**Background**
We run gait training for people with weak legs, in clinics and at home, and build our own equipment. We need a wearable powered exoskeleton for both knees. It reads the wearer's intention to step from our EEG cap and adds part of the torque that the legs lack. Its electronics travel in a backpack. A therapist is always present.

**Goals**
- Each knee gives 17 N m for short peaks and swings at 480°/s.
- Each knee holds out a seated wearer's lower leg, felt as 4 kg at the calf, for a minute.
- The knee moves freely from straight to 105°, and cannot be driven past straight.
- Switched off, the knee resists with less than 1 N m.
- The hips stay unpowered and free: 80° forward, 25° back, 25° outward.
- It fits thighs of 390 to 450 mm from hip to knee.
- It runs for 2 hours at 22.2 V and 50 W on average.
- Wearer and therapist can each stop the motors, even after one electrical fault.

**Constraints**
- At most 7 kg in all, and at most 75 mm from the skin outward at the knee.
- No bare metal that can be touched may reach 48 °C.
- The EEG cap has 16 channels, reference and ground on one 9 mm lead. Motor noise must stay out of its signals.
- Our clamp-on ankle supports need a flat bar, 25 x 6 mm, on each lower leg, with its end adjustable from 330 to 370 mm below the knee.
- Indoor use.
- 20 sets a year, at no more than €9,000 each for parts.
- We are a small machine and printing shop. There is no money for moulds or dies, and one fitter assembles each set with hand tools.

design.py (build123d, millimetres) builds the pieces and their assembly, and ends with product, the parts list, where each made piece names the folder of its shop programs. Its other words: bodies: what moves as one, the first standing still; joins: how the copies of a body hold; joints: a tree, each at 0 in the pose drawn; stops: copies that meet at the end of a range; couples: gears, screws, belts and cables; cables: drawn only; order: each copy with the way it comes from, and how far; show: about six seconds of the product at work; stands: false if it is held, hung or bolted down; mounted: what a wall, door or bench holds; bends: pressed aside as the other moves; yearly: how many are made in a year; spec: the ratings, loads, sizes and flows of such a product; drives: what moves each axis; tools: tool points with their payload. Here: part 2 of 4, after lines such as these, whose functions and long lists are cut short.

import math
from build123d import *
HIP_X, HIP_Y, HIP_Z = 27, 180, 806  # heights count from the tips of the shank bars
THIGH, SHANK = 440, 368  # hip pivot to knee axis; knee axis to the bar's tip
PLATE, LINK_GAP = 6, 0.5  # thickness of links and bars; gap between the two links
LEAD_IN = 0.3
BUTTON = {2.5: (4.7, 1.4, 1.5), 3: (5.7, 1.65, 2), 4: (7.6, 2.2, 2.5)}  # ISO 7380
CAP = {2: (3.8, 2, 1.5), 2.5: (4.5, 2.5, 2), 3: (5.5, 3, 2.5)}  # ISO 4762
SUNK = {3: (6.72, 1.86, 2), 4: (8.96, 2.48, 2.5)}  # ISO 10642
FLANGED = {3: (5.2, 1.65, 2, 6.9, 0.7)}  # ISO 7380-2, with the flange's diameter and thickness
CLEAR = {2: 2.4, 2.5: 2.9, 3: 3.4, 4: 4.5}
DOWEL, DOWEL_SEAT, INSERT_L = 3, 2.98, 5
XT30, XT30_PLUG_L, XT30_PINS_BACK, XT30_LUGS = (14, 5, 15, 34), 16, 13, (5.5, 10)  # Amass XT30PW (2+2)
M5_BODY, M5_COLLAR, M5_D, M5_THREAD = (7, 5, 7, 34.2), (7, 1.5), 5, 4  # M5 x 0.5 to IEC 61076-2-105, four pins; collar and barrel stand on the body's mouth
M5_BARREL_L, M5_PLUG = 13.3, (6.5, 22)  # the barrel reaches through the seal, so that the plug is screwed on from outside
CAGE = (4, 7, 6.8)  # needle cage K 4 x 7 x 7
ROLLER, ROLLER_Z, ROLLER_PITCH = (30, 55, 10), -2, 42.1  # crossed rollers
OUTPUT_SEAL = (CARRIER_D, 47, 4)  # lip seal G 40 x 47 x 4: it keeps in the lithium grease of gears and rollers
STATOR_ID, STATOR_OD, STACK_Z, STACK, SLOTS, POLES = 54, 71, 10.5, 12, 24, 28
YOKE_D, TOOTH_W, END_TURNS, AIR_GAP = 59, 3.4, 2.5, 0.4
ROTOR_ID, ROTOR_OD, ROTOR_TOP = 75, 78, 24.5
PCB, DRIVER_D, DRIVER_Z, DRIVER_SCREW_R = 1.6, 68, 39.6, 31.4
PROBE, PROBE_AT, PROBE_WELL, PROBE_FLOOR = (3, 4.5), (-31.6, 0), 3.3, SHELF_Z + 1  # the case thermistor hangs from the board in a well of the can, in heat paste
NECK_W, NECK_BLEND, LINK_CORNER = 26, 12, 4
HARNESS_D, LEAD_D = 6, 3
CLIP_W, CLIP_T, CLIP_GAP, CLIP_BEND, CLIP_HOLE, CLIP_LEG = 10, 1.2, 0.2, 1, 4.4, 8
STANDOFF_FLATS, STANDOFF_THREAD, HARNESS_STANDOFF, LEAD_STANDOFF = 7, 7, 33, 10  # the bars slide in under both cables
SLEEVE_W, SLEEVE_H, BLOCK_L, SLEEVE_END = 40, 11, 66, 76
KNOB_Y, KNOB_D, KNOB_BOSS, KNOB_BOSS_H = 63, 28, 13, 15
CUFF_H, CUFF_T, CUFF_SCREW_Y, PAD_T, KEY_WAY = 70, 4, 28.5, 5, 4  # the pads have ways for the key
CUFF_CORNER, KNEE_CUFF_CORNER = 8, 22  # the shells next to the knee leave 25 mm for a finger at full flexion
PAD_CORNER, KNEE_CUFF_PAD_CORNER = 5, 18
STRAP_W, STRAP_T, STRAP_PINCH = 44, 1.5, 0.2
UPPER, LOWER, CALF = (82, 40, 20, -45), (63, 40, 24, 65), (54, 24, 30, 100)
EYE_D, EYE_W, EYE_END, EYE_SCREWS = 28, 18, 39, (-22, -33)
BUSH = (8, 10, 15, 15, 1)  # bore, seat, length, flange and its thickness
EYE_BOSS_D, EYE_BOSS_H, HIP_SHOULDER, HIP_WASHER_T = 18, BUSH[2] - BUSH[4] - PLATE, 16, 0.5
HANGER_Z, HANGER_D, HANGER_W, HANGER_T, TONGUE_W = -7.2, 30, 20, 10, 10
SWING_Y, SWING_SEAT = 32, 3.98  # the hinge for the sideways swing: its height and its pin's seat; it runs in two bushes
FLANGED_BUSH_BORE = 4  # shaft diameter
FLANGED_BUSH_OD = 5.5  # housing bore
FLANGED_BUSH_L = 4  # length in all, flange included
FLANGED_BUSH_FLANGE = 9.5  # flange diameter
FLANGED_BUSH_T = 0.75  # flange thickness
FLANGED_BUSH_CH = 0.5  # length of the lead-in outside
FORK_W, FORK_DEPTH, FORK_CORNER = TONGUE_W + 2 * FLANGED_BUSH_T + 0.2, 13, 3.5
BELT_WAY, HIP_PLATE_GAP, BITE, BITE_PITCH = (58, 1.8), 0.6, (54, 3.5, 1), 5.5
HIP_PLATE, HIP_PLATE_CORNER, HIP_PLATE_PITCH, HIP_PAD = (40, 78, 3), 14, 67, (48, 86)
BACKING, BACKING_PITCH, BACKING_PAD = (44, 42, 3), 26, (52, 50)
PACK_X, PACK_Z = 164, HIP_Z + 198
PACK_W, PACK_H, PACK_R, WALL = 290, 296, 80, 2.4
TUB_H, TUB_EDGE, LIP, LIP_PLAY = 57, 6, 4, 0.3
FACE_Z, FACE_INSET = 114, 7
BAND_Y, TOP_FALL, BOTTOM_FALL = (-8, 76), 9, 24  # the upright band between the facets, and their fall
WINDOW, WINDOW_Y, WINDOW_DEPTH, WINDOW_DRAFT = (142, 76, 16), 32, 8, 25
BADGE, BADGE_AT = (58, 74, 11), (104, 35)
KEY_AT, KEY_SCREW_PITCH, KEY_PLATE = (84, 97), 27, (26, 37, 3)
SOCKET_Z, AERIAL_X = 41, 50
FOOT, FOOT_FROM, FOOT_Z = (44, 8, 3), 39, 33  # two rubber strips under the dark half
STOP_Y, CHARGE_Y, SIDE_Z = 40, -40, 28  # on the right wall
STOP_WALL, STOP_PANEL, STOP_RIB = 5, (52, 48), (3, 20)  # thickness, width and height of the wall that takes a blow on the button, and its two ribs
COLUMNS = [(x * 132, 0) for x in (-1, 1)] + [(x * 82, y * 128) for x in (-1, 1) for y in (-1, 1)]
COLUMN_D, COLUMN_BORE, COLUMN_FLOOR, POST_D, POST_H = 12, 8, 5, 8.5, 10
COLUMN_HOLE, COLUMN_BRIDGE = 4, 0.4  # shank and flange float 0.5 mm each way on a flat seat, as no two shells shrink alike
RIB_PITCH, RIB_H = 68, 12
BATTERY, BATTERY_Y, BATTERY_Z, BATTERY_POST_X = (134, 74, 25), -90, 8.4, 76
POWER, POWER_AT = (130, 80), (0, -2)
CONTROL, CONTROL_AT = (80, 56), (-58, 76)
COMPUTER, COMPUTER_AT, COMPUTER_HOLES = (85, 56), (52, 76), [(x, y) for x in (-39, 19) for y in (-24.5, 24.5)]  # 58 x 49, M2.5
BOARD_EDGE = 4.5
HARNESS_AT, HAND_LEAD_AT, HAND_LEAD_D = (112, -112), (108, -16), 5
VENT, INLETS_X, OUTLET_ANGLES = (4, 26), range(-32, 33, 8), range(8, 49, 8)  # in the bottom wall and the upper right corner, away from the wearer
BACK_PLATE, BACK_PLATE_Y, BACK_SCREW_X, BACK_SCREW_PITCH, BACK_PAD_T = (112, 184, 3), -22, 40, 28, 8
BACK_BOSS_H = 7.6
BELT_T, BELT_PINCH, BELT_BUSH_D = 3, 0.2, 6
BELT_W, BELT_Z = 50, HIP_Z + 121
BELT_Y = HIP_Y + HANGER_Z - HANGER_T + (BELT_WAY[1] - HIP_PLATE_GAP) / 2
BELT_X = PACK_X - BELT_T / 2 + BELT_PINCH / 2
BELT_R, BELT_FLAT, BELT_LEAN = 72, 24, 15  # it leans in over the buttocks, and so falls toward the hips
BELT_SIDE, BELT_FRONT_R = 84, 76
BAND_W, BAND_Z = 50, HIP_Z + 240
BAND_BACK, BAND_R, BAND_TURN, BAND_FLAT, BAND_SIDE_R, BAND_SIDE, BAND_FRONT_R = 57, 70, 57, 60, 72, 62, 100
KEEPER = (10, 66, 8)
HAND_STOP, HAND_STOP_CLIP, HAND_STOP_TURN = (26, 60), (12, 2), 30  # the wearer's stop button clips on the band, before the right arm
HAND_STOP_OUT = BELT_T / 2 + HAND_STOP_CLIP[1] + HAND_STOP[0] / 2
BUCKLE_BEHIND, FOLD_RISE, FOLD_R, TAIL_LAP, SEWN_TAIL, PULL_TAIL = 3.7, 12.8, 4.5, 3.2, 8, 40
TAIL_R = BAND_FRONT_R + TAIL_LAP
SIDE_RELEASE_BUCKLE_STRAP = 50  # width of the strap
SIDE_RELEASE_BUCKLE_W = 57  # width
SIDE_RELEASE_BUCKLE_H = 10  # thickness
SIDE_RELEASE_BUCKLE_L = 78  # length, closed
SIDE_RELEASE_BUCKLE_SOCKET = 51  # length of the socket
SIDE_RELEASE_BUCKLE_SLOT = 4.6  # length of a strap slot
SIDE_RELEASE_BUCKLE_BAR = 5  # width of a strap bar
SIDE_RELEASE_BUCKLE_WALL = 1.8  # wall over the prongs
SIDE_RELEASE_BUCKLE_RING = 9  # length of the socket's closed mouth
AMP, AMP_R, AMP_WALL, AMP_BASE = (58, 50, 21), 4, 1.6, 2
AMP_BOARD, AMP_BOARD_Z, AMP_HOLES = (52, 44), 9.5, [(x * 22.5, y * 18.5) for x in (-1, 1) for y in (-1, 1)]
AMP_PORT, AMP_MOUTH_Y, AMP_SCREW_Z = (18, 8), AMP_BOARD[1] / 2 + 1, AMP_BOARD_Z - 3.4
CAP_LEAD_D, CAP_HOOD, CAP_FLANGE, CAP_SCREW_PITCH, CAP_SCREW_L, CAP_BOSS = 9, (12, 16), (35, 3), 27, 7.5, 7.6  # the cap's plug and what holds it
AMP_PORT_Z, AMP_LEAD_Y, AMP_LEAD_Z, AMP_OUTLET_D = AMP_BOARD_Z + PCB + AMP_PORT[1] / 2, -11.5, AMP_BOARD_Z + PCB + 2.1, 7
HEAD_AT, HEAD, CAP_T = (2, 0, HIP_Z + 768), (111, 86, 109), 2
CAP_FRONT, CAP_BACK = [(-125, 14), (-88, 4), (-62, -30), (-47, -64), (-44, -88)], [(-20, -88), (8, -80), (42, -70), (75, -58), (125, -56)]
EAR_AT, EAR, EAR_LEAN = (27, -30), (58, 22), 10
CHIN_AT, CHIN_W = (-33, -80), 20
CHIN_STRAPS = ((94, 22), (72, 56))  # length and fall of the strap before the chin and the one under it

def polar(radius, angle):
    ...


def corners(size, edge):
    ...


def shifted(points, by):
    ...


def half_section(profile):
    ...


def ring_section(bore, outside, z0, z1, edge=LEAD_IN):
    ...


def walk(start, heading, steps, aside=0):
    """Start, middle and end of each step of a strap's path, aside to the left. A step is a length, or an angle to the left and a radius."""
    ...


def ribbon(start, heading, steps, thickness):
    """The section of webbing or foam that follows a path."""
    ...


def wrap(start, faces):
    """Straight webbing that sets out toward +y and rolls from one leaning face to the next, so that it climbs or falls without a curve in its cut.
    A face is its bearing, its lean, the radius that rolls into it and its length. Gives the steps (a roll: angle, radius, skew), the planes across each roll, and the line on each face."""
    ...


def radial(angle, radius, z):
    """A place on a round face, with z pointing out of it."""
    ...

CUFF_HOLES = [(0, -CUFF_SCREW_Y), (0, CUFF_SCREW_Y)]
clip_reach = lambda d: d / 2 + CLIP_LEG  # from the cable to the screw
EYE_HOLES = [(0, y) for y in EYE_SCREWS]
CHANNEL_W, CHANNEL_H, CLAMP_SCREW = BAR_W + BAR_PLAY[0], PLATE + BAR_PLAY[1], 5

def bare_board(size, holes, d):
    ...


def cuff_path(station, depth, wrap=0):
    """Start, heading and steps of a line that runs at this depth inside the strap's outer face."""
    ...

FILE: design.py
def cuff(station, corner):
    with BuildPart() as shell:
        extrude(ribbon(*cuff_path(station, STRAP_T + CUFF_T / 2 - STRAP_PINCH / 2), CUFF_T), CUFF_H / 2, both=True)
        with BuildSketch(Plane.XZ):
            RectangleRounded(2 * (station[1] / 2 + polar(station[0], station[2])[1]), CUFF_H, corner)
        extrude(amount=CUFF_H, both=True, mode=Mode.INTERSECT)
        land = (CUFF_H - STRAP_W) / 2 - 0.3
        with Locations(*[(0, 0, way * (CUFF_H - land) / 2) for way in (-1, 1)]):  # the strap passes between these lands
            Box(SLEEVE_W - 2 * LINK_CORNER, CUFF_T, land, align=(Align.CENTER, Align.MIN, Align.CENTER))
        with Locations(*[Pos(0, CUFF_FACE, z) * Rot(-90, 0, 0) for _, z in CUFF_HOLES]):
            CounterSinkHole(CLEAR[4] / 2, SUNK[4][0] / 2, counter_sink_angle=90)
    return shell.part


CUFF_FACE = STRAP_T + CUFF_T - STRAP_PINCH
PAD_HOLES = [(Vector(0, CUFF_FACE + PAD_T / 2, z), KEY_WAY) for _, z in CUFF_HOLES]


def pad_path(station):
    return cuff_path(station, STRAP_T + CUFF_T + PAD_T / 2 - STRAP_PINCH / 2, -3)


def pad(station, corner):
    with BuildPart() as foam:
        extrude(ribbon(*pad_path(station), PAD_T), CUFF_H / 2, both=True)
        fillet([e for e in foam.edges().filter_by(GeomType.LINE) if e.length < 2 * PAD_T and abs(e.center().X) > station[1] / 2 + PAD_T], corner)
        with Locations(*[Pos(at) * Rot(90, 0, 0) for at, _ in PAD_HOLES]):
            Cylinder(KEY_WAY / 2, 2 * PAD_T, mode=Mode.SUBTRACT)
    return foam.part


def strap_path(station):
    """Once round the left leg, or turned over the right; the ends lap on the inner side, hook on loop."""
    radius, straight, lap = station[0] + STRAP_T / 2, station[1], station[3]
    step, way = STRAP_T + 0.05, math.copysign(1, lap)
    start = (way * straight / 2, 2 * radius + STRAP_T / 2 - STRAP_PINCH / 2 - step)
    return start, 90 + 90 * way, [straight, (180 * way, radius - step / 2), straight, (180 * way, radius), straight, (lap, radius + step / 2)]


def strap(station):
    with BuildPart() as webbing:
        extrude(ribbon(*strap_path(station), STRAP_T), STRAP_W / 2, both=True)
    return webbing.part


def make_upper_cuff():
    return cuff(UPPER, CUFF_CORNER)


def make_lower_cuff():
    return cuff(LOWER, KNEE_CUFF_CORNER)


def make_calf_cuff():
    return cuff(CALF, KNEE_CUFF_CORNER)


def make_upper_pad():
    return pad(UPPER, PAD_CORNER)


def make_lower_pad():
    return pad(LOWER, KNEE_CUFF_PAD_CORNER)


def make_calf_pad():
    return pad(CALF, KNEE_CUFF_PAD_CORNER)


def make_upper_strap():
    return strap(UPPER)


def make_lower_strap():
    return strap(LOWER)


def make_calf_strap():
    return strap(CALF)


# ---- Hip pivot
HIP_THREAD, SWING_AT = 6, Pos(0, SWING_Y) * Rot(0, 90, 0)


def eye_outline(head, width, end):
    with BuildSketch() as outline:
        with Locations((0, end / 2)):
            RectangleRounded(width, abs(end), LINK_CORNER)
        Circle(head / 2)
        fillet([v for v in outline.vertices() if abs(abs(v.X) - width / 2) < 0.01 and abs(v.Y) < head / 2], NECK_BLEND / 2)
    return outline.sketch


def make_hip_eye():
    with BuildPart() as eye:
        extrude(eye_outline(EYE_D, EYE_W, -EYE_END), PLATE, dir=(0, 0, -1))
        Cylinder(EYE_BOSS_D / 2, EYE_BOSS_H, align=(Align.CENTER, Align.CENTER, Align.MIN))
        for points, d in (([(0, 0)], BUSH[1]), (EYE_HOLES, 4)):
            with Locations(points):
                Hole(d / 2)
        chamfer([e for e in eye.edges().filter_by(GeomType.CIRCLE) if abs(e.radius - BUSH[1] / 2) < 0.01], LEAD_IN)
    return eye.part


def knuckle(way, bore):
    """Half of the sideways hinge, seen along its pin: a round end, from which the piece runs up (1) or down (-1)."""
    with BuildSketch(Plane.YZ) as view:
        SlotCenterPoint((SWING_Y + way * THIGH / 4, 0), (SWING_Y, 0), HANGER_T)
        with Locations((SWING_Y, 0)):
            Circle(bore / 2, mode=Mode.SUBTRACT)
    return view.sketch


def mouths(part, bore, width):
    return [e for e in part.edges().filter_by(GeomType.CIRCLE) if abs(e.radius - bore / 2) < 0.01 and abs(e.arc_center.X) > width / 2 - 0.01]


def hanger_outline():
    return eye_outline(HANGER_D, TONGUE_W, SWING_Y + HANGER_T / 2 + LINK_CORNER)


def make_hanger():
    """The link between the hip's two axes."""
    with BuildPart() as hanger:
        extrude(hanger_outline(), HANGER_T / 2, both=True)
        extrude(knuckle(-1, FLANGED_BUSH_OD), HANGER_D, both=True, mode=Mode.INTERSECT)
        Hole(HIP_THREAD / 2)
        chamfer(mouths(hanger, FLANGED_BUSH_OD, TONGUE_W), LEAD_IN)
    return hanger.part


BACKING_HOLES = [(0, way * BACKING_PITCH / 2) for way in (-1, 1)]


def sunk_plate(size, corner, holes):
    with BuildPart() as plate:
        with BuildSketch():
            RectangleRounded(*size[:2], corner)
        extrude(amount=size[2])
        with Locations(Pos(0, 0, size[2])), Locations(holes):
            CounterSinkHole(CLEAR[3] / 2, SUNK[3][0] / 2, counter_sink_angle=90)
    return plate.part


def make_backing_plate():
    return sunk_plate(BACKING, LINK_CORNER, BACKING_HOLES)


def make_backing_pad():
    return flat_plate(BACKING_PAD, 2 * LINK_CORNER, PAD_T, [(BACKING_HOLES, KEY_WAY)])


# ---- Backpack
TOP_SLOPE = math.degrees(math.atan(TOP_FALL / (PACK_H / 2 - BAND_Y[1])))
KEYS = [Pos(x * KEY_AT[0], KEY_AT[1], FACE_Z - (KEY_AT[1] - BAND_Y[1]) * math.tan(math.radians(TOP_SLOPE))) * Rot(-TOP_SLOPE, 0, 0) for x in (-1, 1)]
KEY_WALL = WALL * math.cos(math.radians(TOP_SLOPE))
KEY_HOLES = [(0, way * KEY_SCREW_PITCH / 2) for way in (-1, 1)]
BADGES = [(x * BADGE_AT[0], BADGE_AT[1]) for x in (-1, 1)]
NAME_PLATE = (WINDOW[0] - 12, WINDOW[1] - 12, WINDOW[2] - 6)
BOARD_POSTS = shifted(corners(POWER, BOARD_EDGE), POWER_AT) + shifted(corners(CONTROL, BOARD_EDGE), CONTROL_AT)
COMPUTER_POSTS = shifted(COMPUTER_HOLES, COMPUTER_AT)
BATTERY_POSTS = [(x * BATTERY_POST_X, BATTERY_Y) for x in (-1, 1)]
BATTERY_BAR, BATTERY_BAR_Z, BATTERY_FOAM = (2 * BATTERY_POST_X + 14, 24, 3), BATTERY_Z + BATTERY[2] + 2, (BATTERY[0] - 10, 22, 3)
BACK_HOLES = [(x * BACK_SCREW_X, z - PACK_Z + y * BACK_SCREW_PITCH / 2) for z in (BELT_Z, BAND_Z) for x in (-1, 1) for y in (-1, 1)]
HARNESS_HOLES = [(x * HARNESS_AT[0], HARNESS_AT[1]) for x in (-1, 1)] + [HAND_LEAD_AT]
on_top = lambda x: Pos(x, PACK_H / 2, SOCKET_Z) * Rot(-90, 0, 0)
on_side = lambda y: Pos(PACK_W / 2, y, SIDE_Z) * Rot(0, 90, 0)
VENTS = [Pos(x, 0) * radial(270, PACK_H / 2, SIDE_Z) for x in INLETS_X] + [Pos(PACK_W / 2 - PACK_R, PACK_H / 2 - PACK_R) * radial(a, PACK_R, SIDE_Z) for a in OUTLET_ANGLES]


def pack_outline(z, inset):
    with BuildSketch(Plane.XY.offset(z)) as outline:
        RectangleRounded(PACK_W - 2 * inset, PACK_H - 2 * inset, PACK_R - inset)
    return outline.sketch


def discs(points, d, z):
    with BuildSketch(Plane.XY.offset(z)) as sketch:
        with Locations(*points):
            Circle(d / 2)
    return sketch.sketch


def make_inner_shell():
    """The dark half: it carries battery, boards and sockets."""
    with BuildPart() as shell:
        extrude(pack_outline(0, 0), TUB_H)
        chamfer(shell.edges().group_by(Axis.Z)[0], TUB_EDGE)
        lip = WALL + LIP_PLAY + 0.2
        extrude(pack_outline(TUB_H, lip), LIP)
        rooms = [(WALL, TUB_EDGE + 1), (TUB_EDGE + 1, WALL), (TUB_H - 2 * LIP, WALL), (TUB_H - LIP, lip + 1.8), (TUB_H + LIP, lip + 1.8)]
        loft([pack_outline(z, inset) for z, inset in rooms], ruled=True, mode=Mode.SUBTRACT)
        extrude(discs(COLUMNS, COLUMN_D, WALL), TUB_H - WALL)
        seat = TUB_H - COLUMN_FLOOR
        extrude(discs(COLUMNS, COLUMN_BORE, 0), seat, mode=Mode.SUBTRACT)
        with BuildSketch(Plane.XY.offset(seat)):  # each seat begins as three bridges from wall to wall, which print without support
            with Locations(COLUMNS):
                RegularPolygon(COLUMN_HOLE / 2, 3, major_radius=False)
        extrude(amount=COLUMN_BRIDGE, mode=Mode.SUBTRACT)
        extrude(discs(COLUMNS, COLUMN_HOLE, 0), TUB_H, mode=Mode.SUBTRACT)
        for points, top, insert in ((BOARD_POSTS, POST_H, 4), (COMPUTER_POSTS, POST_H, 3.5), (BATTERY_POSTS, BATTERY_BAR_Z, 4)):  # posts with heat-set inserts
            extrude(discs(points, POST_D, WALL), top - WALL)
            extrude(discs(points, insert, top), -INSERT_L - 1.5, mode=Mode.SUBTRACT)
        with Locations((0, BATTERY_Y, WALL)):  # the battery's cradle: a fence and three bearers
            Box(BATTERY[0] + 2 * WALL + 1, BATTERY[1] + 2 * WALL + 1, 2 * BATTERY_Z, align=(Align.CENTER, Align.CENTER, Align.MIN))
            Box(BATTERY[0] + 1, BATTERY[1] + 1, 2 * BATTERY_Z, align=(Align.CENTER, Align.CENTER, Align.MIN), mode=Mode.SUBTRACT)
            with GridLocations(BATTERY[0] / 2 - 10, 0, 3, 1):
                Box(2 * WALL, BATTERY[1] + 2, BATTERY_Z - WALL, align=(Align.CENTER, Align.CENTER, Align.MIN))
        extrude(discs(BACK_HOLES, POST_D, WALL), BACK_BOSS_H - WALL)  # closed bosses, with inserts for the back plate's screws
        extrude(discs(BACK_HOLES, 4, 0), INSERT_L + 1, mode=Mode.SUBTRACT)
        extrude(discs(HARNESS_HOLES, 12.2, 0), WALL, mode=Mode.SUBTRACT)
        with BuildSketch(*VENTS):
            SlotOverall(VENT[1], VENT[0])
        extrude(amount=2 * WALL, both=True, mode=Mode.SUBTRACT)
        inner, outer = PACK_W / 2 - STOP_WALL, PACK_W / 2 - WALL / 2
        with BuildSketch(Plane.XZ.offset(-STOP_Y)):
            Polygon((inner, WALL), (outer, TUB_EDGE + 1), (outer, STOP_PANEL[1]), (inner, STOP_PANEL[1]), align=None)
        extrude(amount=STOP_PANEL[0] / 2, both=True)
        with BuildSketch(*[Plane.XZ.offset(way * (STOP_PANEL[0] - STOP_RIB[0]) / 2 - STOP_Y) for way in (-1, 1)]):
            Polygon((inner - STOP_RIB[1], WALL), (inner, WALL), (inner, STOP_PANEL[1]), align=None)
        extrude(amount=STOP_RIB[0] / 2, both=True)
        for place, d in ((on_top(0), 12.2), (on_top(AERIAL_X), 6.5), (on_side(STOP_Y), 16.2), (on_side(CHARGE_Y), 12.2)):
            with Locations(place):
                Cylinder(d / 2, 3 * STOP_WALL, mode=Mode.SUBTRACT)
    return shell.part


def facets(wall):
    """The outer shell from its side: two facets fall away from an upright band."""
    top, end = FACE_Z - wall, PACK_H / 2
    with BuildSketch(Plane.YZ) as view:
        with BuildLine():
            Polyline((-end - 1, 0), (-end - 1, top - BOTTOM_FALL), (BAND_Y[0], top), (BAND_Y[1], top), (end, top - TOP_FALL), (end + 1, 0), close=True)
        make_face()
    return view.sketch


def window_outline(depth, wall):
    inset = depth * math.tan(math.radians(WINDOW_DRAFT)) - wall
    with BuildSketch(Plane.XY.offset(FACE_Z - depth)) as outline:
        with Locations((0, WINDOW_Y)):
            RectangleRounded(WINDOW[0] - 2 * inset, WINDOW[1] - 2 * inset, WINDOW[2] - inset)
    return outline.sketch


BADGE_SEAT = 0.6


def make_outer_shell():
    """The silver half, with sloping sides and a faceted face."""
    with BuildPart() as shell:
        loft([pack_outline(TUB_H, 0), pack_outline(FACE_Z, FACE_INSET)], ruled=True)
        extrude(facets(0), PACK_W, both=True, mode=Mode.INTERSECT)
        with BuildPart(mode=Mode.SUBTRACT):
            loft([pack_outline(TUB_H, WALL - 0.3), pack_outline(FACE_Z, FACE_INSET + WALL)], ruled=True)
            extrude(facets(WALL), PACK_W, both=True, mode=Mode.INTERSECT)
        with BuildPart():  # columns for the screws from the inner shell, and ribs across the band
            extrude(discs(COLUMNS, POST_D, TUB_H), FACE_Z)
            with Locations((0, WINDOW_Y, FACE_Z - RIB_H)), GridLocations(0, RIB_PITCH, 1, 2):
                Box(PACK_W - 2 * FACE_INSET - WALL / 2, WALL, RIB_H, align=(Align.CENTER, Align.CENTER, Align.MIN))
            extrude(facets(WALL / 2), PACK_W, both=True, mode=Mode.INTERSECT)
        extrude(discs(COLUMNS, 4, TUB_H), INSERT_L + 2, mode=Mode.SUBTRACT)
        loft([window_outline(1, WALL), window_outline(WINDOW_DEPTH + WALL, WALL)], ruled=True)
        loft([window_outline(-1, 0), window_outline(WINDOW_DEPTH, 0)], ruled=True, mode=Mode.SUBTRACT)
        with BuildSketch(Plane.XY.offset(FACE_Z)):
            with Locations(BADGES):
                RectangleRounded(BADGE[0] + 0.6, BADGE[1] + 0.6, BADGE[2] + 0.3)
        extrude(amount=-BADGE_SEAT, mode=Mode.SUBTRACT)
        with Locations(KEYS):
            Cylinder(9.4, 3 * WALL, mode=Mode.SUBTRACT)
            with Locations(KEY_HOLES):
                Cylinder(CLEAR[3] / 2, 3 * WALL, mode=Mode.SUBTRACT)
    return shell.part


def flat_plate(size, corner, thickness, holes=()):
    """holes: lists of places, each with its diameter."""
    with BuildPart() as plate:
        with BuildSketch():
            RectangleRounded(size[0], size[1], corner)
            for points, d in holes:
                with Locations(*points):
                    Circle(d / 2, mode=Mode.SUBTRACT)
        extrude(amount=thickness)
    return plate.part


def make_pack_foot():
    """Stuck on the bottom wall, and some way round the corner."""
    (length, width, thick), straight = FOOT, PACK_W / 2 - PACK_R - FOOT_FROM
    bend = (math.degrees((length - straight) / PACK_R), PACK_R + thick / 2)
    with BuildPart() as foot:
        extrude(ribbon((FOOT_FROM, -(PACK_H + thick) / 2), 0, [straight, bend], thick), width / 2, both=True)
    return foot.part


def make_badge():
    return flat_plate(BADGE, BADGE[2], 1)


def make_name_plate():
    return flat_plate(NAME_PLATE, NAME_PLATE[2], 1)


def make_button_plate():
    return flat_plate(KEY_PLATE, LINK_CORNER, KEY_PLATE[2], [([(0, 0)], 16.2), (KEY_HOLES, 3)])


def make_battery_bar():
    return flat_plate(BATTERY_BAR, LINK_CORNER, BATTERY_BAR[2], [(shifted(BATTERY_POSTS, (0, -BATTERY_Y)), CLEAR[3])])


def make_battery_foam():
    return flat_plate(BATTERY_FOAM, 2, BATTERY_FOAM[2])


BACK_PLATE_HOLES, BACK_WINDOW = shifted(BACK_HOLES, (0, -BACK_PLATE_Y)), ([(0, 0)], 46)


def make_back_plate():
    with BuildPart() as plate:
        add(flat_plate(BACK_PLATE, NECK_BLEND, BACK_PLATE[2], [BACK_WINDOW]))
        with Locations(Pos(0, 0, BACK_PLATE[2])), Locations(BACK_PLATE_HOLES):
            CounterSinkHole(CLEAR[3] / 2, SUNK[3][0] / 2, counter_sink_angle=90)
    return plate.part


def make_back_pad():
    return flat_plate(BACK_PLATE, NECK_BLEND, BACK_PAD_T, [(BACK_PLATE_HOLES, 8)])


BELT_BUSH = [(CLEAR[3], 0), (BELT_BUSH_D, 0), (BELT_BUSH_D, BELT_T - BELT_PINCH), (CLEAR[3], BELT_T - BELT_PINCH)]


def make_belt_bush():  # lets a screw clamp through metal where it passes the webbing
    with BuildPart() as bush:
        revolve(half_section(BELT_BUSH), Axis.Z)
    return bush.part


def make_power_board():
    return bare_board(POWER, corners(POWER, BOARD_EDGE), 3.2)


def make_control_board():
    return bare_board(CONTROL, corners(CONTROL, BOARD_EDGE), 3.2)


# ---- Belt and band, about the middle of their height at the back
BUCKLE_JOINT_Y = SIDE_RELEASE_BUCKLE_SOCKET - SIDE_RELEASE_BUCKLE_L / 2
SEWN_BAR_Y = (SIDE_RELEASE_BUCKLE_L - SIDE_RELEASE_BUCKLE_BAR) / 2
LADDER_BAR_Y = SEWN_BAR_Y - SIDE_RELEASE_BUCKLE_BAR - SIDE_RELEASE_BUCKLE_SLOT


def buckle_ends(reach, lap=0):
    """Steps of the sewn and the pulled end: from this far beside the buckle's middle, round a bar and back."""
    runs = [reach + (SIDE_RELEASE_BUCKLE_BAR + BELT_T) / 2 - FOLD_R - bar for bar in (SEWN_BAR_Y, LADDER_BAR_Y)]
    return [[run, (-90, FOLD_R), FOLD_RISE - FOLD_R, (-180, FOLD_R), FOLD_RISE - FOLD_R - TAIL_LAP, (90, FOLD_R), run - 2 * FOLD_R + lap, (-tail, TAIL_R)] for run, tail in zip(runs, (SEWN_TAIL, PULL_TAIL))]

def girdle(back, turns, ends):
    """Start, heading and steps from the left tail, round the back, to the right tail."""
    sewn, pulled = (turns + end for end in ends)
    tail = walk((BELT_X, 0), 90, [back, *sewn])[-1][2]
    return (tail.X, -tail.Y), 90 - sum(step[0] for step in sewn if isinstance(step, tuple)), sewn[::-1] + [2 * back] + pulled


BELT_FACES = [(45, BELT_LEAN, BELT_R, BELT_FLAT), (90, 0, BELT_R, BELT_SIDE), (135, -BELT_LEAN, BELT_FRONT_R, BELT_FLAT), (180, 0, BELT_FRONT_R, BELT_FLAT / 2)]
BELT_BACK = BELT_Y - wrap((0, 0), BELT_FACES)[2][1][0].origin.Y
BELT_TURNS, BELT_ROLLS, (BELT_CORNER, BELT_FLANK, _, BELT_FRONT) = wrap((BELT_X, BELT_BACK), BELT_FACES)
BELT_ENDS = buckle_ends(BELT_FRONT[2].origin.Y, BELT_FLAT)
BELT_PATH = girdle(BELT_BACK, BELT_TURNS, BELT_ENDS)
BAND_TURNS = [(BAND_TURN, BAND_R), BAND_FLAT, (90 - BAND_TURN, BAND_SIDE_R), BAND_SIDE, (90, BAND_FRONT_R)]
BAND_RUNS = walk((BELT_X, BAND_BACK), 90, BAND_TURNS)
AMP_SEAT, BAND_FLANK, BAND_FRONT = BAND_RUNS[1][1], BAND_RUNS[3][1], BAND_RUNS[4][2]
BAND_PATH = girdle(BAND_BACK, BAND_TURNS, buckle_ends(BAND_FRONT.Y))
HAND_STOP_SEAT = walk(BAND_RUNS[4][0], 180, [(HAND_STOP_TURN, BAND_FRONT_R)])[0][2]
upright = lambda x, y, z, facing: Plane((x, y, z), x_dir=polar(1, facing + 90), z_dir=polar(1, facing)).location
AMP_AT = upright(AMP_SEAT.X, -AMP_SEAT.Y, BAND_Z, -BAND_TURN) * Pos(0, 0, (BELT_T - BELT_PINCH) / 2)
BACK_PLACES = [upright(BELT_X, x, PACK_Z + y, 0) for x, y in BACK_HOLES]
BELT_HOLES = [Pos(0, 0, -BELT_Z) * at for at in BACK_PLACES[:4]]
BAND_HOLES = [Pos(0, 0, -BAND_Z) * at for at in BACK_PLACES[4:] + [AMP_AT * Pos(x, y, -(BELT_T - BELT_PINCH) / 2) for x, y in BACKING_HOLES]]


def belt_section(plane, skew=0):
    with BuildSketch(plane) as section:
        Rectangle(BELT_T, BELT_W / math.cos(math.radians(skew)))
    return section.sketch


def make_waist_belt():
    spine, front = Plane((BELT_X, 0, 0), x_dir=(1, 0, 0), z_dir=(0, 1, 0)), BELT_FRONT[2]
    rolls = [[belt_section(plane, skew) for plane in roll] for roll, (_, _, skew) in zip(BELT_ROLLS, BELT_TURNS[::2])]
    sewn, pulled = (Pos(front.origin) * ribbon((0, 0), 270, end, BELT_T) for end in BELT_ENDS)
    with BuildPart() as belt:
        for before, after in zip([[belt_section(spine)], *rolls], [*rolls, [belt_section(front)]]):
            loft([before[-1], after[0]], ruled=True)
            if len(after) > 1:
                loft(after)
        mirror(about=Plane.XZ)
        for end in (sewn.mirror(Plane.XZ), pulled):
            extrude(end, BELT_W / 2, both=True)
        with Locations(BELT_HOLES):
            Cylinder(BELT_BUSH_D / 2, 2 * BELT_T, mode=Mode.SUBTRACT)
    return belt.part


def make_torso_band():
    with BuildPart() as band:
        extrude(ribbon(*BAND_PATH, BELT_T), BAND_W / 2, both=True)
        with Locations(BAND_HOLES):
            Cylinder(BELT_BUSH_D / 2, 2 * BELT_T, mode=Mode.SUBTRACT)
    return band.part


# The hanger's clamp, in the hanger's coordinates
CLAMP_Y = round(BELT_Z - HIP_Z + BELT_FLANK[0].origin.Z + (HIP_X - BELT_FLANK[0].origin.X) * BELT_FLANK[0].z_dir.Z / BELT_FLANK[0].z_dir.X)
HIP_PLATE_HOLES = [(0, way * HIP_PLATE_PITCH / 2) for way in (-1, 1)]
CLAMP_HOLES, BELT_WAY_Z = shifted(HIP_PLATE_HOLES, (0, CLAMP_Y)), BELT_WAY[1] - HANGER_T / 2


def clamp_outline():
    foot, top = SWING_Y - HANGER_T / 2, CLAMP_Y + HIP_PLATE[1] / 2
    with BuildSketch() as outline:
        with Locations((0, foot)):
            Rectangle(HANGER_W, top - foot, align=(Align.CENTER, Align.MIN))
            RectangleRounded(FORK_W, 2 * FORK_DEPTH, FORK_CORNER, mode=Mode.SUBTRACT)
        fillet(outline.vertices().group_by(Axis.Y)[-1], LINK_CORNER)
    return outline.sketch


def bite_grooves():
    with BuildSketch() as grooves:
        with Locations((0, CLAMP_Y)), GridLocations(BITE_PITCH, 0, 3, 1):
            SlotOverall(*BITE[:2], rotation=90)
    return grooves.sketch


def make_hanger_clamp():
    """It slides along the belt until the hip plate's screws squeeze the webbing in its way. The hanger swings sideways in its fork."""
    with BuildPart() as clamp:
        extrude(clamp_outline(), HANGER_T / 2, both=True)
        extrude(knuckle(1, SWING_SEAT), HANGER_W, both=True, mode=Mode.INTERSECT)
        with Locations((0, CLAMP_Y, -HANGER_T / 2)):
            Box(2 * HANGER_W, BELT_WAY[0], 2 * BELT_WAY[1], mode=Mode.SUBTRACT)
        extrude(Pos(0, 0, BELT_WAY_Z) * bite_grooves(), BITE[2], mode=Mode.SUBTRACT)
        with Locations(CLAMP_HOLES):
            Hole(1.5)
        chamfer(mouths(clamp, SWING_SEAT, HANGER_W), LEAD_IN)
    return clamp.part


def make_hip_plate():
    return sunk_plate(HIP_PLATE, HIP_PLATE_CORNER, HIP_PLATE_HOLES)


def make_hip_pad():
    return flat_plate(HIP_PAD, HIP_PLATE_CORNER + LINK_CORNER, PAD_T, [(HIP_PLATE_HOLES, KEY_WAY)])


KEEPER_EYE = (0, -KEEPER[1] / 2 - HARNESS_D / 2)


def keeper_outline():
    with BuildSketch() as outline:
        RectangleRounded(KEEPER[0], KEEPER[1], 3)
        with Locations(KEEPER_EYE):
            Circle(HARNESS_D / 2 + 3)
            Circle(HARNESS_D / 2 + 0.5, mode=Mode.SUBTRACT)
            Rectangle(0.8 * HARNESS_D, 2 * HARNESS_D, align=(Align.CENTER, Align.MAX), mode=Mode.SUBTRACT)
        RectangleRounded(BELT_T, BELT_W + 3, 1, mode=Mode.SUBTRACT)
    return outline.sketch


def make_belt_keeper():
    """A loop on the belt, with an open eye into which the harness clips."""
    with BuildPart() as keeper:
        extrude(keeper_outline(), KEEPER[2] / 2, both=True)
    return keeper.part


# ---- EEG amplifier
AMP_OUTLET_AT = Pos(AMP[0] / 2, AMP_LEAD_Y, AMP_LEAD_Z) * Rot(0, 90, 0)
AMP_INLET_AT, CAP_SCREWS = Pos(0, AMP[1] / 2, AMP_PORT_Z) * Rot(-90, 0, 0), [(way * CAP_SCREW_PITCH / 2, 0) for way in (-1, 1)]


def make_amplifier_base():
    with BuildPart() as base:
        with BuildSketch():
            RectangleRounded(*AMP[:2], AMP_R)
        extrude(amount=AMP_BASE)
        with BuildSketch():
            RectangleRounded(AMP[0] - 2 * AMP_WALL - 0.6, AMP[1] - 2 * AMP_WALL - 0.6, AMP_R - AMP_WALL - 0.3)
        extrude(amount=AMP_BASE + 1.5)
        extrude(discs(AMP_HOLES, 6.6, 0), AMP_BOARD_Z)
        extrude(discs(AMP_HOLES, 4.6, 0), AMP_SCREW_Z, mode=Mode.SUBTRACT)
        extrude(discs(AMP_HOLES, 2.6, 0), AMP_BOARD_Z, mode=Mode.SUBTRACT)
        extrude(discs(BACKING_HOLES, POST_D, 0), INSERT_L + 1.5)
        extrude(discs(BACKING_HOLES, 4, 0), INSERT_L + 1.5, mode=Mode.SUBTRACT)
        with Locations((AMP[0] / 2, AMP_LEAD_Y)):  # the lead is plugged in, and its grommet laid on this tongue, before the case goes on
            Box(AMP_WALL, AMP_OUTLET_D - 0.6, AMP_LEAD_Z - 2.5, align=(Align.MAX, Align.CENTER, Align.MIN))
            Box(2 * AMP_WALL, AMP_OUTLET_D - 0.6, AMP_BASE + 1.5, align=(Align.MAX, Align.CENTER, Align.MIN))
        with Locations(AMP_OUTLET_AT):
            Cylinder(AMP_OUTLET_D / 2, 3 * AMP_WALL, mode=Mode.SUBTRACT)
    return base.part


def make_amplifier_case():
    with BuildPart() as case:
        with BuildSketch(Plane.XY.offset(AMP_BASE)):
            RectangleRounded(*AMP[:2], AMP_R)
        extrude(amount=AMP[2] - AMP_BASE)
        fillet(case.edges().group_by(Axis.Z)[-1], AMP_WALL)
        with BuildSketch():
            RectangleRounded(AMP[0] - 2 * AMP_WALL, AMP[1] - 2 * AMP_WALL, AMP_R - AMP_WALL)
        extrude(amount=AMP[2] - AMP_WALL, mode=Mode.SUBTRACT)
        extrude(discs(AMP_HOLES, 5.4, AMP_BOARD_Z + PCB), AMP[2] - AMP_BOARD_Z - PCB - 1)
        extrude(discs(AMP_HOLES, 1.7, AMP_BOARD_Z + PCB), 6, mode=Mode.SUBTRACT)
        with Locations([(x, AMP[1] / 2 - AMP_WALL, AMP[2] - AMP_WALL) for x, _ in CAP_SCREWS]):  # bosses for the inserts that hold the cap's plug
            Box(CAP_BOSS, INSERT_L + 1, AMP_PORT[1], align=(Align.CENTER, Align.MAX, Align.MAX))
        with Locations(AMP_INLET_AT):
            Box(AMP_PORT[0] + 0.6, AMP_PORT[1] + 0.5, 3 * AMP_WALL, mode=Mode.SUBTRACT)
            with Locations(CAP_SCREWS):
                Hole(1.75, 2 * INSERT_L)
        with Locations(AMP_OUTLET_AT):
            Cylinder(AMP_OUTLET_D / 2, 3 * AMP_WALL, mode=Mode.SUBTRACT)
            Box(AMP_LEAD_Z, AMP_OUTLET_D, 3 * AMP_WALL, align=(Align.MIN, Align.CENTER, Align.CENTER), mode=Mode.SUBTRACT)
    return case.part


def make_amplifier_board():
    return bare_board(AMP_BOARD, AMP_HOLES, 2.4)


# ---- Bought parts
def socket_screw(profile, key, top, depth):
    with BuildPart() as screw:
        revolve(half_section(profile), Axis.Z)
        with BuildSketch(Plane.XY.offset(top)):
            RegularPolygon(key / 2, 6, major_radius=False)
        extrude(amount=-depth, mode=Mode.SUBTRACT)
    return screw.part


def cap_screw(d, length):
    head, high, key = CAP[d]
    return socket_screw([(0, -length), (d, -length, 0.12 * d), (d, 0), (head, 0), (head, high, 0.1 * high), (0, high)], key, high, high / 2)


def sunk_screw(d, length):
    head, high, key = SUNK[d]
    return socket_screw([(0, -length), (d, -length, 0.1 * d), (d, -high), (head, 0), (0, 0)], key, 0, 0.7 * high)


def button_screw(d, length):
    head, high, key = BUTTON[d]
    return socket_screw([(0, -length), (d, -length, 0.12 * d), (d, 0), (head, 0), (head, 0.15 * high), (0.9 * head, 0.42 * high), (0.68 * head, 0.78 * high), (0.42 * head, high), (0, high)], key, high, 0.6 * high)


def flanged_screw(d, length):
    head, high, key, flange, thick = FLANGED[d]
    return socket_screw([(0, -length), (d, -length, 0.12 * d), (d, 0), (flange, 0), (flange, thick), (head, thick), (0.8 * head, 0.78 * high), (0.5 * head, high), (0, high)], key, high, 0.6 * high)


def tapping_screw(d, length):
    return socket_screw([(0, -length), (0.2 * d, -length), (d, 0.8 * d - length), (d, 0), (1.9 * d, 0), (1.9 * d, 0.48 * d), (1.27 * d, 0.83 * d), (0, 0.83 * d)], 0.7 * d, 0.83 * d, 0.45 * d)


def round_part(profile):
    with BuildPart() as part:
        revolve(half_section(profile), Axis.Z)
    return part.part


def pin(d, length, edge=None):
    return round_part([(0, 0), (d, 0, edge or 0.1 * d), (d, length, edge or 0.1 * d), (0, length)])


def tube(bore, outside, z0, z1):
    return round_part([(bore, z0), (outside, z0), (outside, z1), (bore, z1)])


def inner_ring(size):
    bore, outside, width = size
    split = bore + 0.32 * (outside - bore)
    return round_part([(bore, 0, 0.2), (split, 0), (split, width), (bore, width, 0.2)])


def outer_ring(size):
    bore, outside, width = size
    split, lip = bore + 0.32 * (outside - bore) + 0.1, outside - 0.32 * (outside - bore)
    return round_part([(lip, 0), (outside, 0, 0.2), (outside, width, 0.2), (lip, width), (lip, width - 0.3), (split, width - 0.3), (split, 0.3), (lip, 0.3)])


def make_roller_outer_ring():
    bore, middle, vee = ROLLER_PITCH + 0.5, ROLLER[2] / 2, 2.7
    return round_part([(bore, 0), (ROLLER[1], 0, 0.5), (ROLLER[1], ROLLER[2], 0.5), (bore, ROLLER[2]), (bore, middle + vee), (bore + 2 * vee, middle), (bore, middle - vee)])


def make_roller_inner_ring():
    rim, middle, vee = ROLLER_PITCH - 0.5, ROLLER[2] / 2, 2.7
    return round_part([(ROLLER[0], 0, 0.5), (rim, 0), (rim, middle - vee), (ROLLER_PITCH, middle - vee), (ROLLER_PITCH + 2 * vee, middle), (ROLLER_PITCH, middle + vee), (rim, middle + vee), (rim, ROLLER[2]), (ROLLER[0], ROLLER[2], 0.5)])


def make_needle_cage():
    bore, outside, width = CAGE
    with BuildPart() as cage:
        revolve(ring_section(bore + 0.5, outside - 0.5, 0, width, 0.1), Axis.Z)
        with Locations((0, 0, width / 2)), PolarLocations((bore + outside) / 4, 8):
            Cylinder((outside - bore) / 4 - 0.005, width - 2)
    return cage.part


def stator_outline():
    with BuildSketch() as outline:
        Circle(STATOR_OD / 2)
        Circle(STATOR_OD / 2 - 0.8, mode=Mode.SUBTRACT)
        with PolarLocations(STATOR_OD / 2, SLOTS, 180 / SLOTS):
            Rectangle(3, 1.8, mode=Mode.SUBTRACT)
        with PolarLocations((YOKE_D + STATOR_OD) / 4 - 0.5, SLOTS):
            Rectangle((STATOR_OD - YOKE_D) / 2, TOOTH_W)
        Circle(YOKE_D / 2)
        Circle(STATOR_ID / 2, mode=Mode.SUBTRACT)
    return outline.sketch


def make_stator():
    with BuildPart() as stator:
        extrude(stator_outline(), STACK)
    return stator.part


def make_winding():
    with BuildPart() as winding:
        revolve(ring_section(YOKE_D + 0.4, STATOR_OD - 2, -END_TURNS, STACK + END_TURNS, 1), Axis.Z)
        extrude(stator_outline(), STACK, mode=Mode.SUBTRACT)
        with Locations((0, 0, -END_TURNS), (0, 0, STACK + END_TURNS)), PolarLocations((YOKE_D + STATOR_OD) / 4, SLOTS, 180 / SLOTS):
            Box(8, 0.8, 2 * END_TURNS, mode=Mode.SUBTRACT)
    return winding.part


def make_magnet_ring():
    with BuildPart() as ring:
        revolve(ring_section(ROTOR_ID, ROTOR_OD, 0, ROTOR_TOP - STACK_Z), Axis.Z)
        with BuildSketch():
            Circle(ROTOR_ID / 2 + 0.5)
            Circle(STATOR_OD / 2 + AIR_GAP, mode=Mode.SUBTRACT)
            with PolarLocations(ROTOR_ID / 2, POLES):
                Rectangle(6, 1.2, mode=Mode.SUBTRACT)
        extrude(amount=STACK)
    return ring.part


def socket(width, high, length, nose):
    """A keyed socket that lies on a board, its mouth at x = 0 facing +x."""
    with BuildPart() as body:
        Box(length, width, high, align=(Align.MAX, Align.CENTER, Align.CENTER))
        extrude(plug_nose(*nose[:2]), -nose[2] - 0.2, mode=Mode.SUBTRACT)
    return body.part


def plug_nose(width, high):
    with BuildSketch(Plane.YZ) as nose:
        Rectangle(width - 1.6, high - 1.6)
        chamfer(nose.vertices().group_by(Axis.X)[0], 0.9)
    return nose.sketch


def plug(width, high, nose, length):
    with BuildPart() as body:
        Box(length, width, high, align=(Align.MIN, Align.CENTER, Align.CENTER))
        chamfer(body.edges().group_by(Axis.X)[-1], 0.8)
        extrude(plug_nose(width + 0.04, high + 0.04), -nose)  # the contacts grip
    return body.part


HARNESS_NOSE, CAP_NOSE = (*XT30[:2], 6), (*AMP_PORT, 4.8)


def make_sensor_socket():  # z runs out along the barrel
    (width, high, length, _), (collar, thick) = M5_BODY, M5_COLLAR
    with BuildPart() as body:
        revolve(half_section([(0, 0), (collar, 0), (collar, thick, LEAD_IN), (M5_D, thick), (M5_D, M5_BARREL_L, LEAD_IN), (0, M5_BARREL_L)]), Axis.Z)
        Box(high, width, length, align=(Align.CENTER, Align.CENTER, Align.MAX))
    return body.part


def make_sensor_plug():
    d, end = M5_PLUG[0], M5_PLUG[1] - M5_THREAD
    return round_part([(0, 0), (M5_D, 0), (M5_D, -M5_THREAD), (d, -M5_THREAD, LEAD_IN), (d, M5_THREAD, LEAD_IN), (d - 0.8, M5_THREAD), (d - 0.8, end - 6), (LEAD_D + 1, end), (0, end)])


def make_case_thermistor():
    d, top = PROBE[0], PROBE_FLOOR + LEAD_IN + PROBE[1] - DRIVER_Z
    return round_part([(0, top - PROBE[1]), (d, top - PROBE[1], 0.5), (d, top), (d / 2, top), (d / 2, 0), (0, 0)])


def make_cap_plug():  # its hood is moulded on the lead's jacket, and its flange is screwed to the case
    wall = AMP[1] / 2 - AMP_MOUTH_Y
    with BuildPart() as body:
        add(plug(*CAP_NOSE, wall + CAP_FLANGE[1]))
        with BuildSketch(Plane.YZ.offset(wall)):
            SlotOverall(CAP_FLANGE[0], AMP_PORT[1])
            with GridLocations(CAP_SCREW_PITCH, 0, 2, 1):
                Circle(CLEAR[2.5] / 2, mode=Mode.SUBTRACT)
        extrude(amount=CAP_FLANGE[1])
        with BuildSketch(Plane.YZ.offset(wall)):
            RectangleRounded(AMP_PORT[0] + 1, CAP_HOOD[0], 3)
        with BuildSketch(Plane.YZ.offset(wall + CAP_HOOD[1])):
            RectangleRounded(CAP_HOOD[0], CAP_HOOD[0], 5)
        loft()
    return body.part


def make_cap_plug_screw():
    return round_part([(0, -CAP_SCREW_L), (2.5, -CAP_SCREW_L, LEAD_IN), (2.5, 0), (4.5, 0), (4.5, 4), (6, 4, LEAD_IN), (6, 10, 0.5), (0, 10)])


def make_output_seal():
    shaft, outside, width = OUTPUT_SEAL
    return round_part([(outside + 0.1, 0, LEAD_IN), (outside + 0.1, width), (outside - 2, width), (outside - 2, 1.2), (shaft + 3, 1.2), (shaft + 1.4, width - 0.6), (shaft - 0.2, width - 1), (shaft + 1.4, 0)])


def p_clip(d):
    """A nylon band round a cable along y; its legs lie on z = 0, toward +x."""
    loop, bend, end = (d + CLIP_T) / 2, CLIP_BEND + CLIP_T / 2, clip_reach(d) + CLIP_W / 2
    middle, upper = loop + CLIP_T / 2, 1.5 * CLIP_T + CLIP_GAP
    fall = math.degrees(math.asin((middle - upper - bend) / (loop + bend)))
    knee = polar(loop + bend, fall)[0]
    with BuildPart() as band:
        with BuildLine(Plane.XZ) as path:
            Line((end, CLIP_T / 2), (0, CLIP_T / 2))
            CenterArc((0, middle), loop, -90, -270 - fall)
            CenterArc((knee, upper + bend), bend, 180 - fall, 90 + fall)
            Line((knee, upper), (end, upper))
        with BuildSketch(Plane((end, 0, CLIP_T / 2), x_dir=(0, 1, 0), z_dir=(-1, 0, 0))):
            Rectangle(CLIP_W, CLIP_T)
        sweep(path=path.line)
        with Locations((clip_reach(d), 0)):
            Cylinder(CLIP_HOLE / 2, CLIP_W, mode=Mode.SUBTRACT)
        fillet(band.edges().filter_by(Axis.Z).group_by(Axis.X)[-1], 0.4 * CLIP_W)
    return band.part


def hex_standoff(length):
    with BuildPart() as standoff:
        with BuildSketch():
            RegularPolygon(STANDOFF_FLATS / 2, 6, major_radius=False)
        extrude(amount=length)
        Cylinder(2, PLATE, align=(Align.CENTER, Align.CENTER, Align.MAX))
        with Locations((0, 0, length)):
            Hole(2, STANDOFF_THREAD)
    return standoff.part


def make_hand_stop():  # y runs up the grip, z away from the band's middle
    (d, length), (wide, leaf), jaw = HAND_STOP, HAND_STOP_CLIP, (BELT_T - BELT_PINCH) / 2
    with BuildPart() as grip:
        with Locations((0, 0, HAND_STOP_OUT)):
            Cylinder(d / 2, length, rotation=(90, 0, 0))
        fillet(grip.edges().filter_by(GeomType.CIRCLE), leaf)
        with Locations((0, BAND_W / 2 + leaf, -jaw - leaf)):
            Box(wide, BAND_W, HAND_STOP_OUT, align=(Align.CENTER, Align.MAX, Align.MIN))
        Box(2 * wide, BAND_W, 2 * jaw, mode=Mode.SUBTRACT)
    return grip.part


def make_hand_stop_head():
    return round_part([(0, 0), (14, 0), (14, 6), (30, 10), (30, 16), (22, 19), (0, 19)])


def make_knob():
    with BuildPart() as knob:
        revolve(half_section([(0, -10), (CLAMP_SCREW, -10, 0.5), (CLAMP_SCREW, 0), (12, 0), (12, 3), (KNOB_D, 3, 1), (KNOB_D, 10), (KNOB_D - 4, 12), (KNOB_D - 14, 13.5), (0, 13.5)]), Axis.Z)
        with PolarLocations(KNOB_D / 2 + 1.2, 12):
            Cylinder(2.2, 30, mode=Mode.SUBTRACT)
    return knob.part


def make_hip_screw():
    return socket_screw([(0, -PLATE), (HIP_THREAD, -PLATE, 0.6), (HIP_THREAD, 0), (BUSH[0] - 0.03, 0), (BUSH[0] - 0.03, HIP_SHOULDER),
                         (14, HIP_SHOULDER), (14, HIP_SHOULDER + 3, 0.8), (0, HIP_SHOULDER + 3)], 4, HIP_SHOULDER + 3, 2.5)


def make_flanged_bush_bush():
    with BuildPart() as bush:
        with Locations((0, 0, FLANGED_BUSH_T - FLANGED_BUSH_L)):
            Cylinder(FLANGED_BUSH_OD / 2, FLANGED_BUSH_L, align=(Align.CENTER, Align.CENTER, Align.MIN))
        chamfer(bush.edges().filter_by(GeomType.CIRCLE).sort_by(Axis.Z)[0], FLANGED_BUSH_CH, FLANGED_BUSH_CH * math.tan(math.radians(30)), reference=bush.faces().filter_by(GeomType.CYLINDER)[0])
        Cylinder(FLANGED_BUSH_FLANGE / 2, FLANGED_BUSH_T, align=(Align.CENTER, Align.CENTER, Align.MIN))
        Cylinder(FLANGED_BUSH_BORE / 2, 3 * FLANGED_BUSH_L, mode=Mode.SUBTRACT)
        rims = bush.edges().filter_by(GeomType.CIRCLE)
        chamfer(rims.group_by(Axis.Z)[-1].sort_by(SortBy.RADIUS)[0], 0.3 * FLANGED_BUSH_T)
        fillet(rims.group_by(Axis.Z)[-1].sort_by(SortBy.RADIUS)[-1], 0.2 * FLANGED_BUSH_T)
    return bush.part


def make_hip_bush():
    bore, seat, length, flange, thick = BUSH
    return round_part([(bore + 0.04, -thick), (flange, -thick), (flange, 0), (seat + 0.05, 0), (seat + 0.05, length - thick, 0.5), (bore + 0.04, length - thick)])


def panel_nut(d, flats, high):
    with BuildPart() as nut:
        with BuildSketch():
            RegularPolygon(flats / 2, 6, major_radius=False)
            Circle(d / 2, mode=Mode.SUBTRACT)
        extrude(amount=-high)
    return nut.part


def make_push_button():
    return round_part([(0, -26), (14, -26), (14, -15), (16, -15), (16, 0), (18, 0), (18, 2, 0.8), (12.4, 2), (12.4, 1.2), (12, 1.2), (12, 2.3, 0.3), (0, 2.3)])


def make_stop_button():
    return round_part([(0, -34), (15, -34), (15, -9.5), (16, -9.5), (16, 0), (20, 0), (20, 5, 0.5), (14, 5), (14, 13), (30, 17), (30, 24), (22, 27), (0, 27)])


def make_charge_socket():
    return round_part([(0, -18), (8, -18), (8, -14), (12, -14), (12, 0), (13.8, 0), (13.8, 2, 0.5), (6.3, 2), (6.3, -8), (2.4, -8), (2.4, 0), (0, 0)])


def make_eeg_socket():
    return round_part([(0, -12), (12, -12), (12, 0), (16, 0), (16, 3), (12, 3), (12, 9, 0.5), (0, 9)])


def make_eeg_plug():
    return round_part([(0, 9), (12, 9), (12, 4), (22, 4, 0.8), (22, 13, 1.5), (10, 13), (7, 36), (0, 36)])


def make_aerial():
    return round_part([(0, -9), (6.35, -9), (6.35, 0), (14, 0), (13, 17), (11, 20), (6, 22), (0, 22)])


def make_harness_gland():
    return round_part([(HARNESS_D + 0.2, -9), (12, -9), (12, 0), (16, 0), (16, 3), (14.5, 3), (14.5, 9, 2), (HARNESS_D + 0.2, 9)])


def make_amplifier_grommet():
    return round_part([(5, -AMP_WALL - 0.5), (7.6, -AMP_WALL - 0.5), (7.6, -AMP_WALL), (7, -AMP_WALL), (7, 0), (9.5, 0), (7, 5), (5, 5)])


def make_battery():
    with BuildPart() as battery:
        Box(*BATTERY, align=(Align.CENTER, Align.CENTER, Align.MIN))
        fillet(battery.edges().filter_by(Axis.Y), 8)
        with Locations((0, 0, -9), (0, 0, BATTERY[2] + 9)), GridLocations(BATTERY[0] / 6, 0, 5, 1):  # the sleeve sinks in between the six cells
            Cylinder(10, BATTERY[1] - 6, rotation=(90, 0, 0), mode=Mode.SUBTRACT)
    return battery.part


def make_computer():
    with BuildPart() as computer:
        add(bare_board(COMPUTER, COMPUTER_HOLES, 2.7))
        # processor with its heat sink, network and USB sockets, pin header
        for x, y, size in ((-13, 4, (16, 16, 9)), (34, 18, (21, 16, 13.5)), (36, -1, (17, 13, 16)), (36, -19, (17, 13, 16)), (-10, 24.5, (51, 5, 8.5))):
            with Locations((x, y, PCB)):
                Box(*size, align=(Align.CENTER, Align.CENTER, Align.MIN))
    return computer.part


def make_side_release_buckle_socket():
    deep = SIDE_RELEASE_BUCKLE_SOCKET - 1.6 * SIDE_RELEASE_BUCKLE_BAR - SIDE_RELEASE_BUCKLE_SLOT  # the pocket for the prongs
    with BuildPart() as socket:
        with BuildSketch():
            with Locations((-SIDE_RELEASE_BUCKLE_SOCKET / 2, 0)):
                RectangleRounded(SIDE_RELEASE_BUCKLE_SOCKET, SIDE_RELEASE_BUCKLE_W, 0.1 * SIDE_RELEASE_BUCKLE_W)
            for side in (-1, 1):  # bays where fingers reach the prongs
                with Locations((-SIDE_RELEASE_BUCKLE_RING - 0.45 * (deep - SIDE_RELEASE_BUCKLE_RING), side * SIDE_RELEASE_BUCKLE_W * 0.62)):
                    Ellipse(0.42 * (deep - SIDE_RELEASE_BUCKLE_RING), 0.27 * SIDE_RELEASE_BUCKLE_W, mode=Mode.SUBTRACT)
        extrude(amount=SIDE_RELEASE_BUCKLE_H)
        with BuildSketch(Plane.XZ):  # side view: thinner towards the strap
            Polygon((0, 0), (0, SIDE_RELEASE_BUCKLE_H), (-deep * 0.7, SIDE_RELEASE_BUCKLE_H), (-SIDE_RELEASE_BUCKLE_SOCKET, 0.72 * SIDE_RELEASE_BUCKLE_H), (-SIDE_RELEASE_BUCKLE_SOCKET, 0.28 * SIDE_RELEASE_BUCKLE_H), (-deep * 0.7, 0), align=None)
        extrude(amount=SIDE_RELEASE_BUCKLE_W, both=True, mode=Mode.INTERSECT)
        fillet(socket.faces().sort_by(Axis.Z)[-1].edges() + socket.faces().sort_by(Axis.Z)[0].edges(), 0.06 * SIDE_RELEASE_BUCKLE_H)
        with Locations((-deep / 2, 0, SIDE_RELEASE_BUCKLE_H / 2)):
            Box(deep, 0.84 * SIDE_RELEASE_BUCKLE_W, SIDE_RELEASE_BUCKLE_H - 2 * SIDE_RELEASE_BUCKLE_WALL, mode=Mode.SUBTRACT)
        with Locations((-SIDE_RELEASE_BUCKLE_RING - 0.43 * (deep - SIDE_RELEASE_BUCKLE_RING), 0, SIDE_RELEASE_BUCKLE_H / 2)):  # the windows at the sides
            Box(0.86 * (deep - SIDE_RELEASE_BUCKLE_RING), SIDE_RELEASE_BUCKLE_W + 1, SIDE_RELEASE_BUCKLE_H - 2 * SIDE_RELEASE_BUCKLE_WALL, mode=Mode.SUBTRACT)
        with Locations((-SIDE_RELEASE_BUCKLE_SOCKET + SIDE_RELEASE_BUCKLE_BAR + SIDE_RELEASE_BUCKLE_SLOT / 2, 0)):
            Box(SIDE_RELEASE_BUCKLE_SLOT, SIDE_RELEASE_BUCKLE_STRAP + 1, 3 * SIDE_RELEASE_BUCKLE_H, mode=Mode.SUBTRACT)
    return socket.part


def make_side_release_buckle_plug():
    tip, base = SIDE_RELEASE_BUCKLE_SOCKET - 1.6 * SIDE_RELEASE_BUCKLE_BAR - SIDE_RELEASE_BUCKLE_SLOT - 1, SIDE_RELEASE_BUCKLE_L - SIDE_RELEASE_BUCKLE_SOCKET
    arm, thick = 0.42 * SIDE_RELEASE_BUCKLE_W - 0.2, 0.09 * SIDE_RELEASE_BUCKLE_W
    with BuildPart() as plug:
        with BuildSketch(Plane.XY.offset(SIDE_RELEASE_BUCKLE_WALL + 0.2)):
            for side in (-1, 1):  # prongs, each with a shoulder behind the socket's mouth
                with BuildLine():
                    Polyline((1, side * (arm - thick)), (1, side * arm), (-SIDE_RELEASE_BUCKLE_RING - 0.2, side * arm), (-SIDE_RELEASE_BUCKLE_RING - 0.2, side * SIDE_RELEASE_BUCKLE_W / 2))
                    Spline((-SIDE_RELEASE_BUCKLE_RING - 0.2, side * SIDE_RELEASE_BUCKLE_W / 2), (-0.5 * (SIDE_RELEASE_BUCKLE_RING + tip), side * 0.47 * SIDE_RELEASE_BUCKLE_W), (-tip, side * 0.24 * SIDE_RELEASE_BUCKLE_W))
                    Polyline((-tip, side * 0.24 * SIDE_RELEASE_BUCKLE_W), (-tip, side * 0.17 * SIDE_RELEASE_BUCKLE_W), (-0.5 * (SIDE_RELEASE_BUCKLE_RING + tip), side * (arm - thick)), (1, side * (arm - thick)))
                make_face()
            with Locations((1 - tip * 0.42, 0)):
                Rectangle(tip * 0.84, 0.12 * SIDE_RELEASE_BUCKLE_W)  # the guide between them
        extrude(amount=SIDE_RELEASE_BUCKLE_H - 2 * SIDE_RELEASE_BUCKLE_WALL - 0.4)
        with BuildSketch(Plane.XZ):  # side view of the half that stays outside
            Polygon((0.1, 0), (0.1, SIDE_RELEASE_BUCKLE_H), (0.2 * base, SIDE_RELEASE_BUCKLE_H), (base, 0.7 * SIDE_RELEASE_BUCKLE_H), (base, 0.3 * SIDE_RELEASE_BUCKLE_H), (0.2 * base, 0), align=None)
        extrude(amount=SIDE_RELEASE_BUCKLE_W / 2, both=True)
        fillet(plug.edges().group_by(Axis.X)[-1].filter_by(Axis.Z), 0.1 * SIDE_RELEASE_BUCKLE_W)
        with Locations(*[(base - SIDE_RELEASE_BUCKLE_BAR - SIDE_RELEASE_BUCKLE_SLOT / 2 - k * (SIDE_RELEASE_BUCKLE_BAR + SIDE_RELEASE_BUCKLE_SLOT), 0) for k in (0, 1)]):
            Box(SIDE_RELEASE_BUCKLE_SLOT, SIDE_RELEASE_BUCKLE_STRAP + 1, 3 * SIDE_RELEASE_BUCKLE_H, mode=Mode.SUBTRACT)
    return plug.part


def skull(less):
    with BuildPart(mode=Mode.PRIVATE) as ball:
        Sphere(1, rotation=(0, 0, 180))
        scale(by=tuple(size - less for size in HEAD))
    return ball.part


def make_cap():
    with BuildPart() as cap:
        add(skull(0))
        add(skull(CAP_T), mode=Mode.SUBTRACT)
        with BuildSketch(Plane.XZ):
            with BuildLine():
                Spline(CAP_FRONT)
                Line(CAP_FRONT[-1], CAP_BACK[0])
                Spline(CAP_BACK)
                Polyline(CAP_BACK[-1], (CAP_BACK[-1][0], 2 * HEAD[2]), (CAP_FRONT[0][0], 2 * HEAD[2]), CAP_FRONT[0])
            make_face()
            with Locations(EAR_AT):
                Ellipse(EAR[1] / 2, EAR[0] / 2, rotation=EAR_LEAN, mode=Mode.SUBTRACT)
        extrude(amount=2 * HEAD[1], both=True, mode=Mode.INTERSECT)
    return cap.part


CHIN_Y = HEAD[1] * math.sqrt(1 - (CHIN_AT[0] / HEAD[0]) ** 2 - (CHIN_AT[1] / HEAD[2]) ** 2) + 4

def make_chin_strap():
    with BuildPart() as chin:
        for length, fall in CHIN_STRAPS:
            side = length - CHIN_Y + 12
            extrude(Rot(0, -fall, 0) * ribbon((0, CHIN_Y), 180, [side, (90, CHIN_Y - 12), 24, (90, CHIN_Y - 12), side], CAP_T), CHIN_W / 2, both=True)
    return chin.part


def make_chin_clip():
    return round_part([(0, 0), (12, 0), (12, 3, 1), (0, 3)])
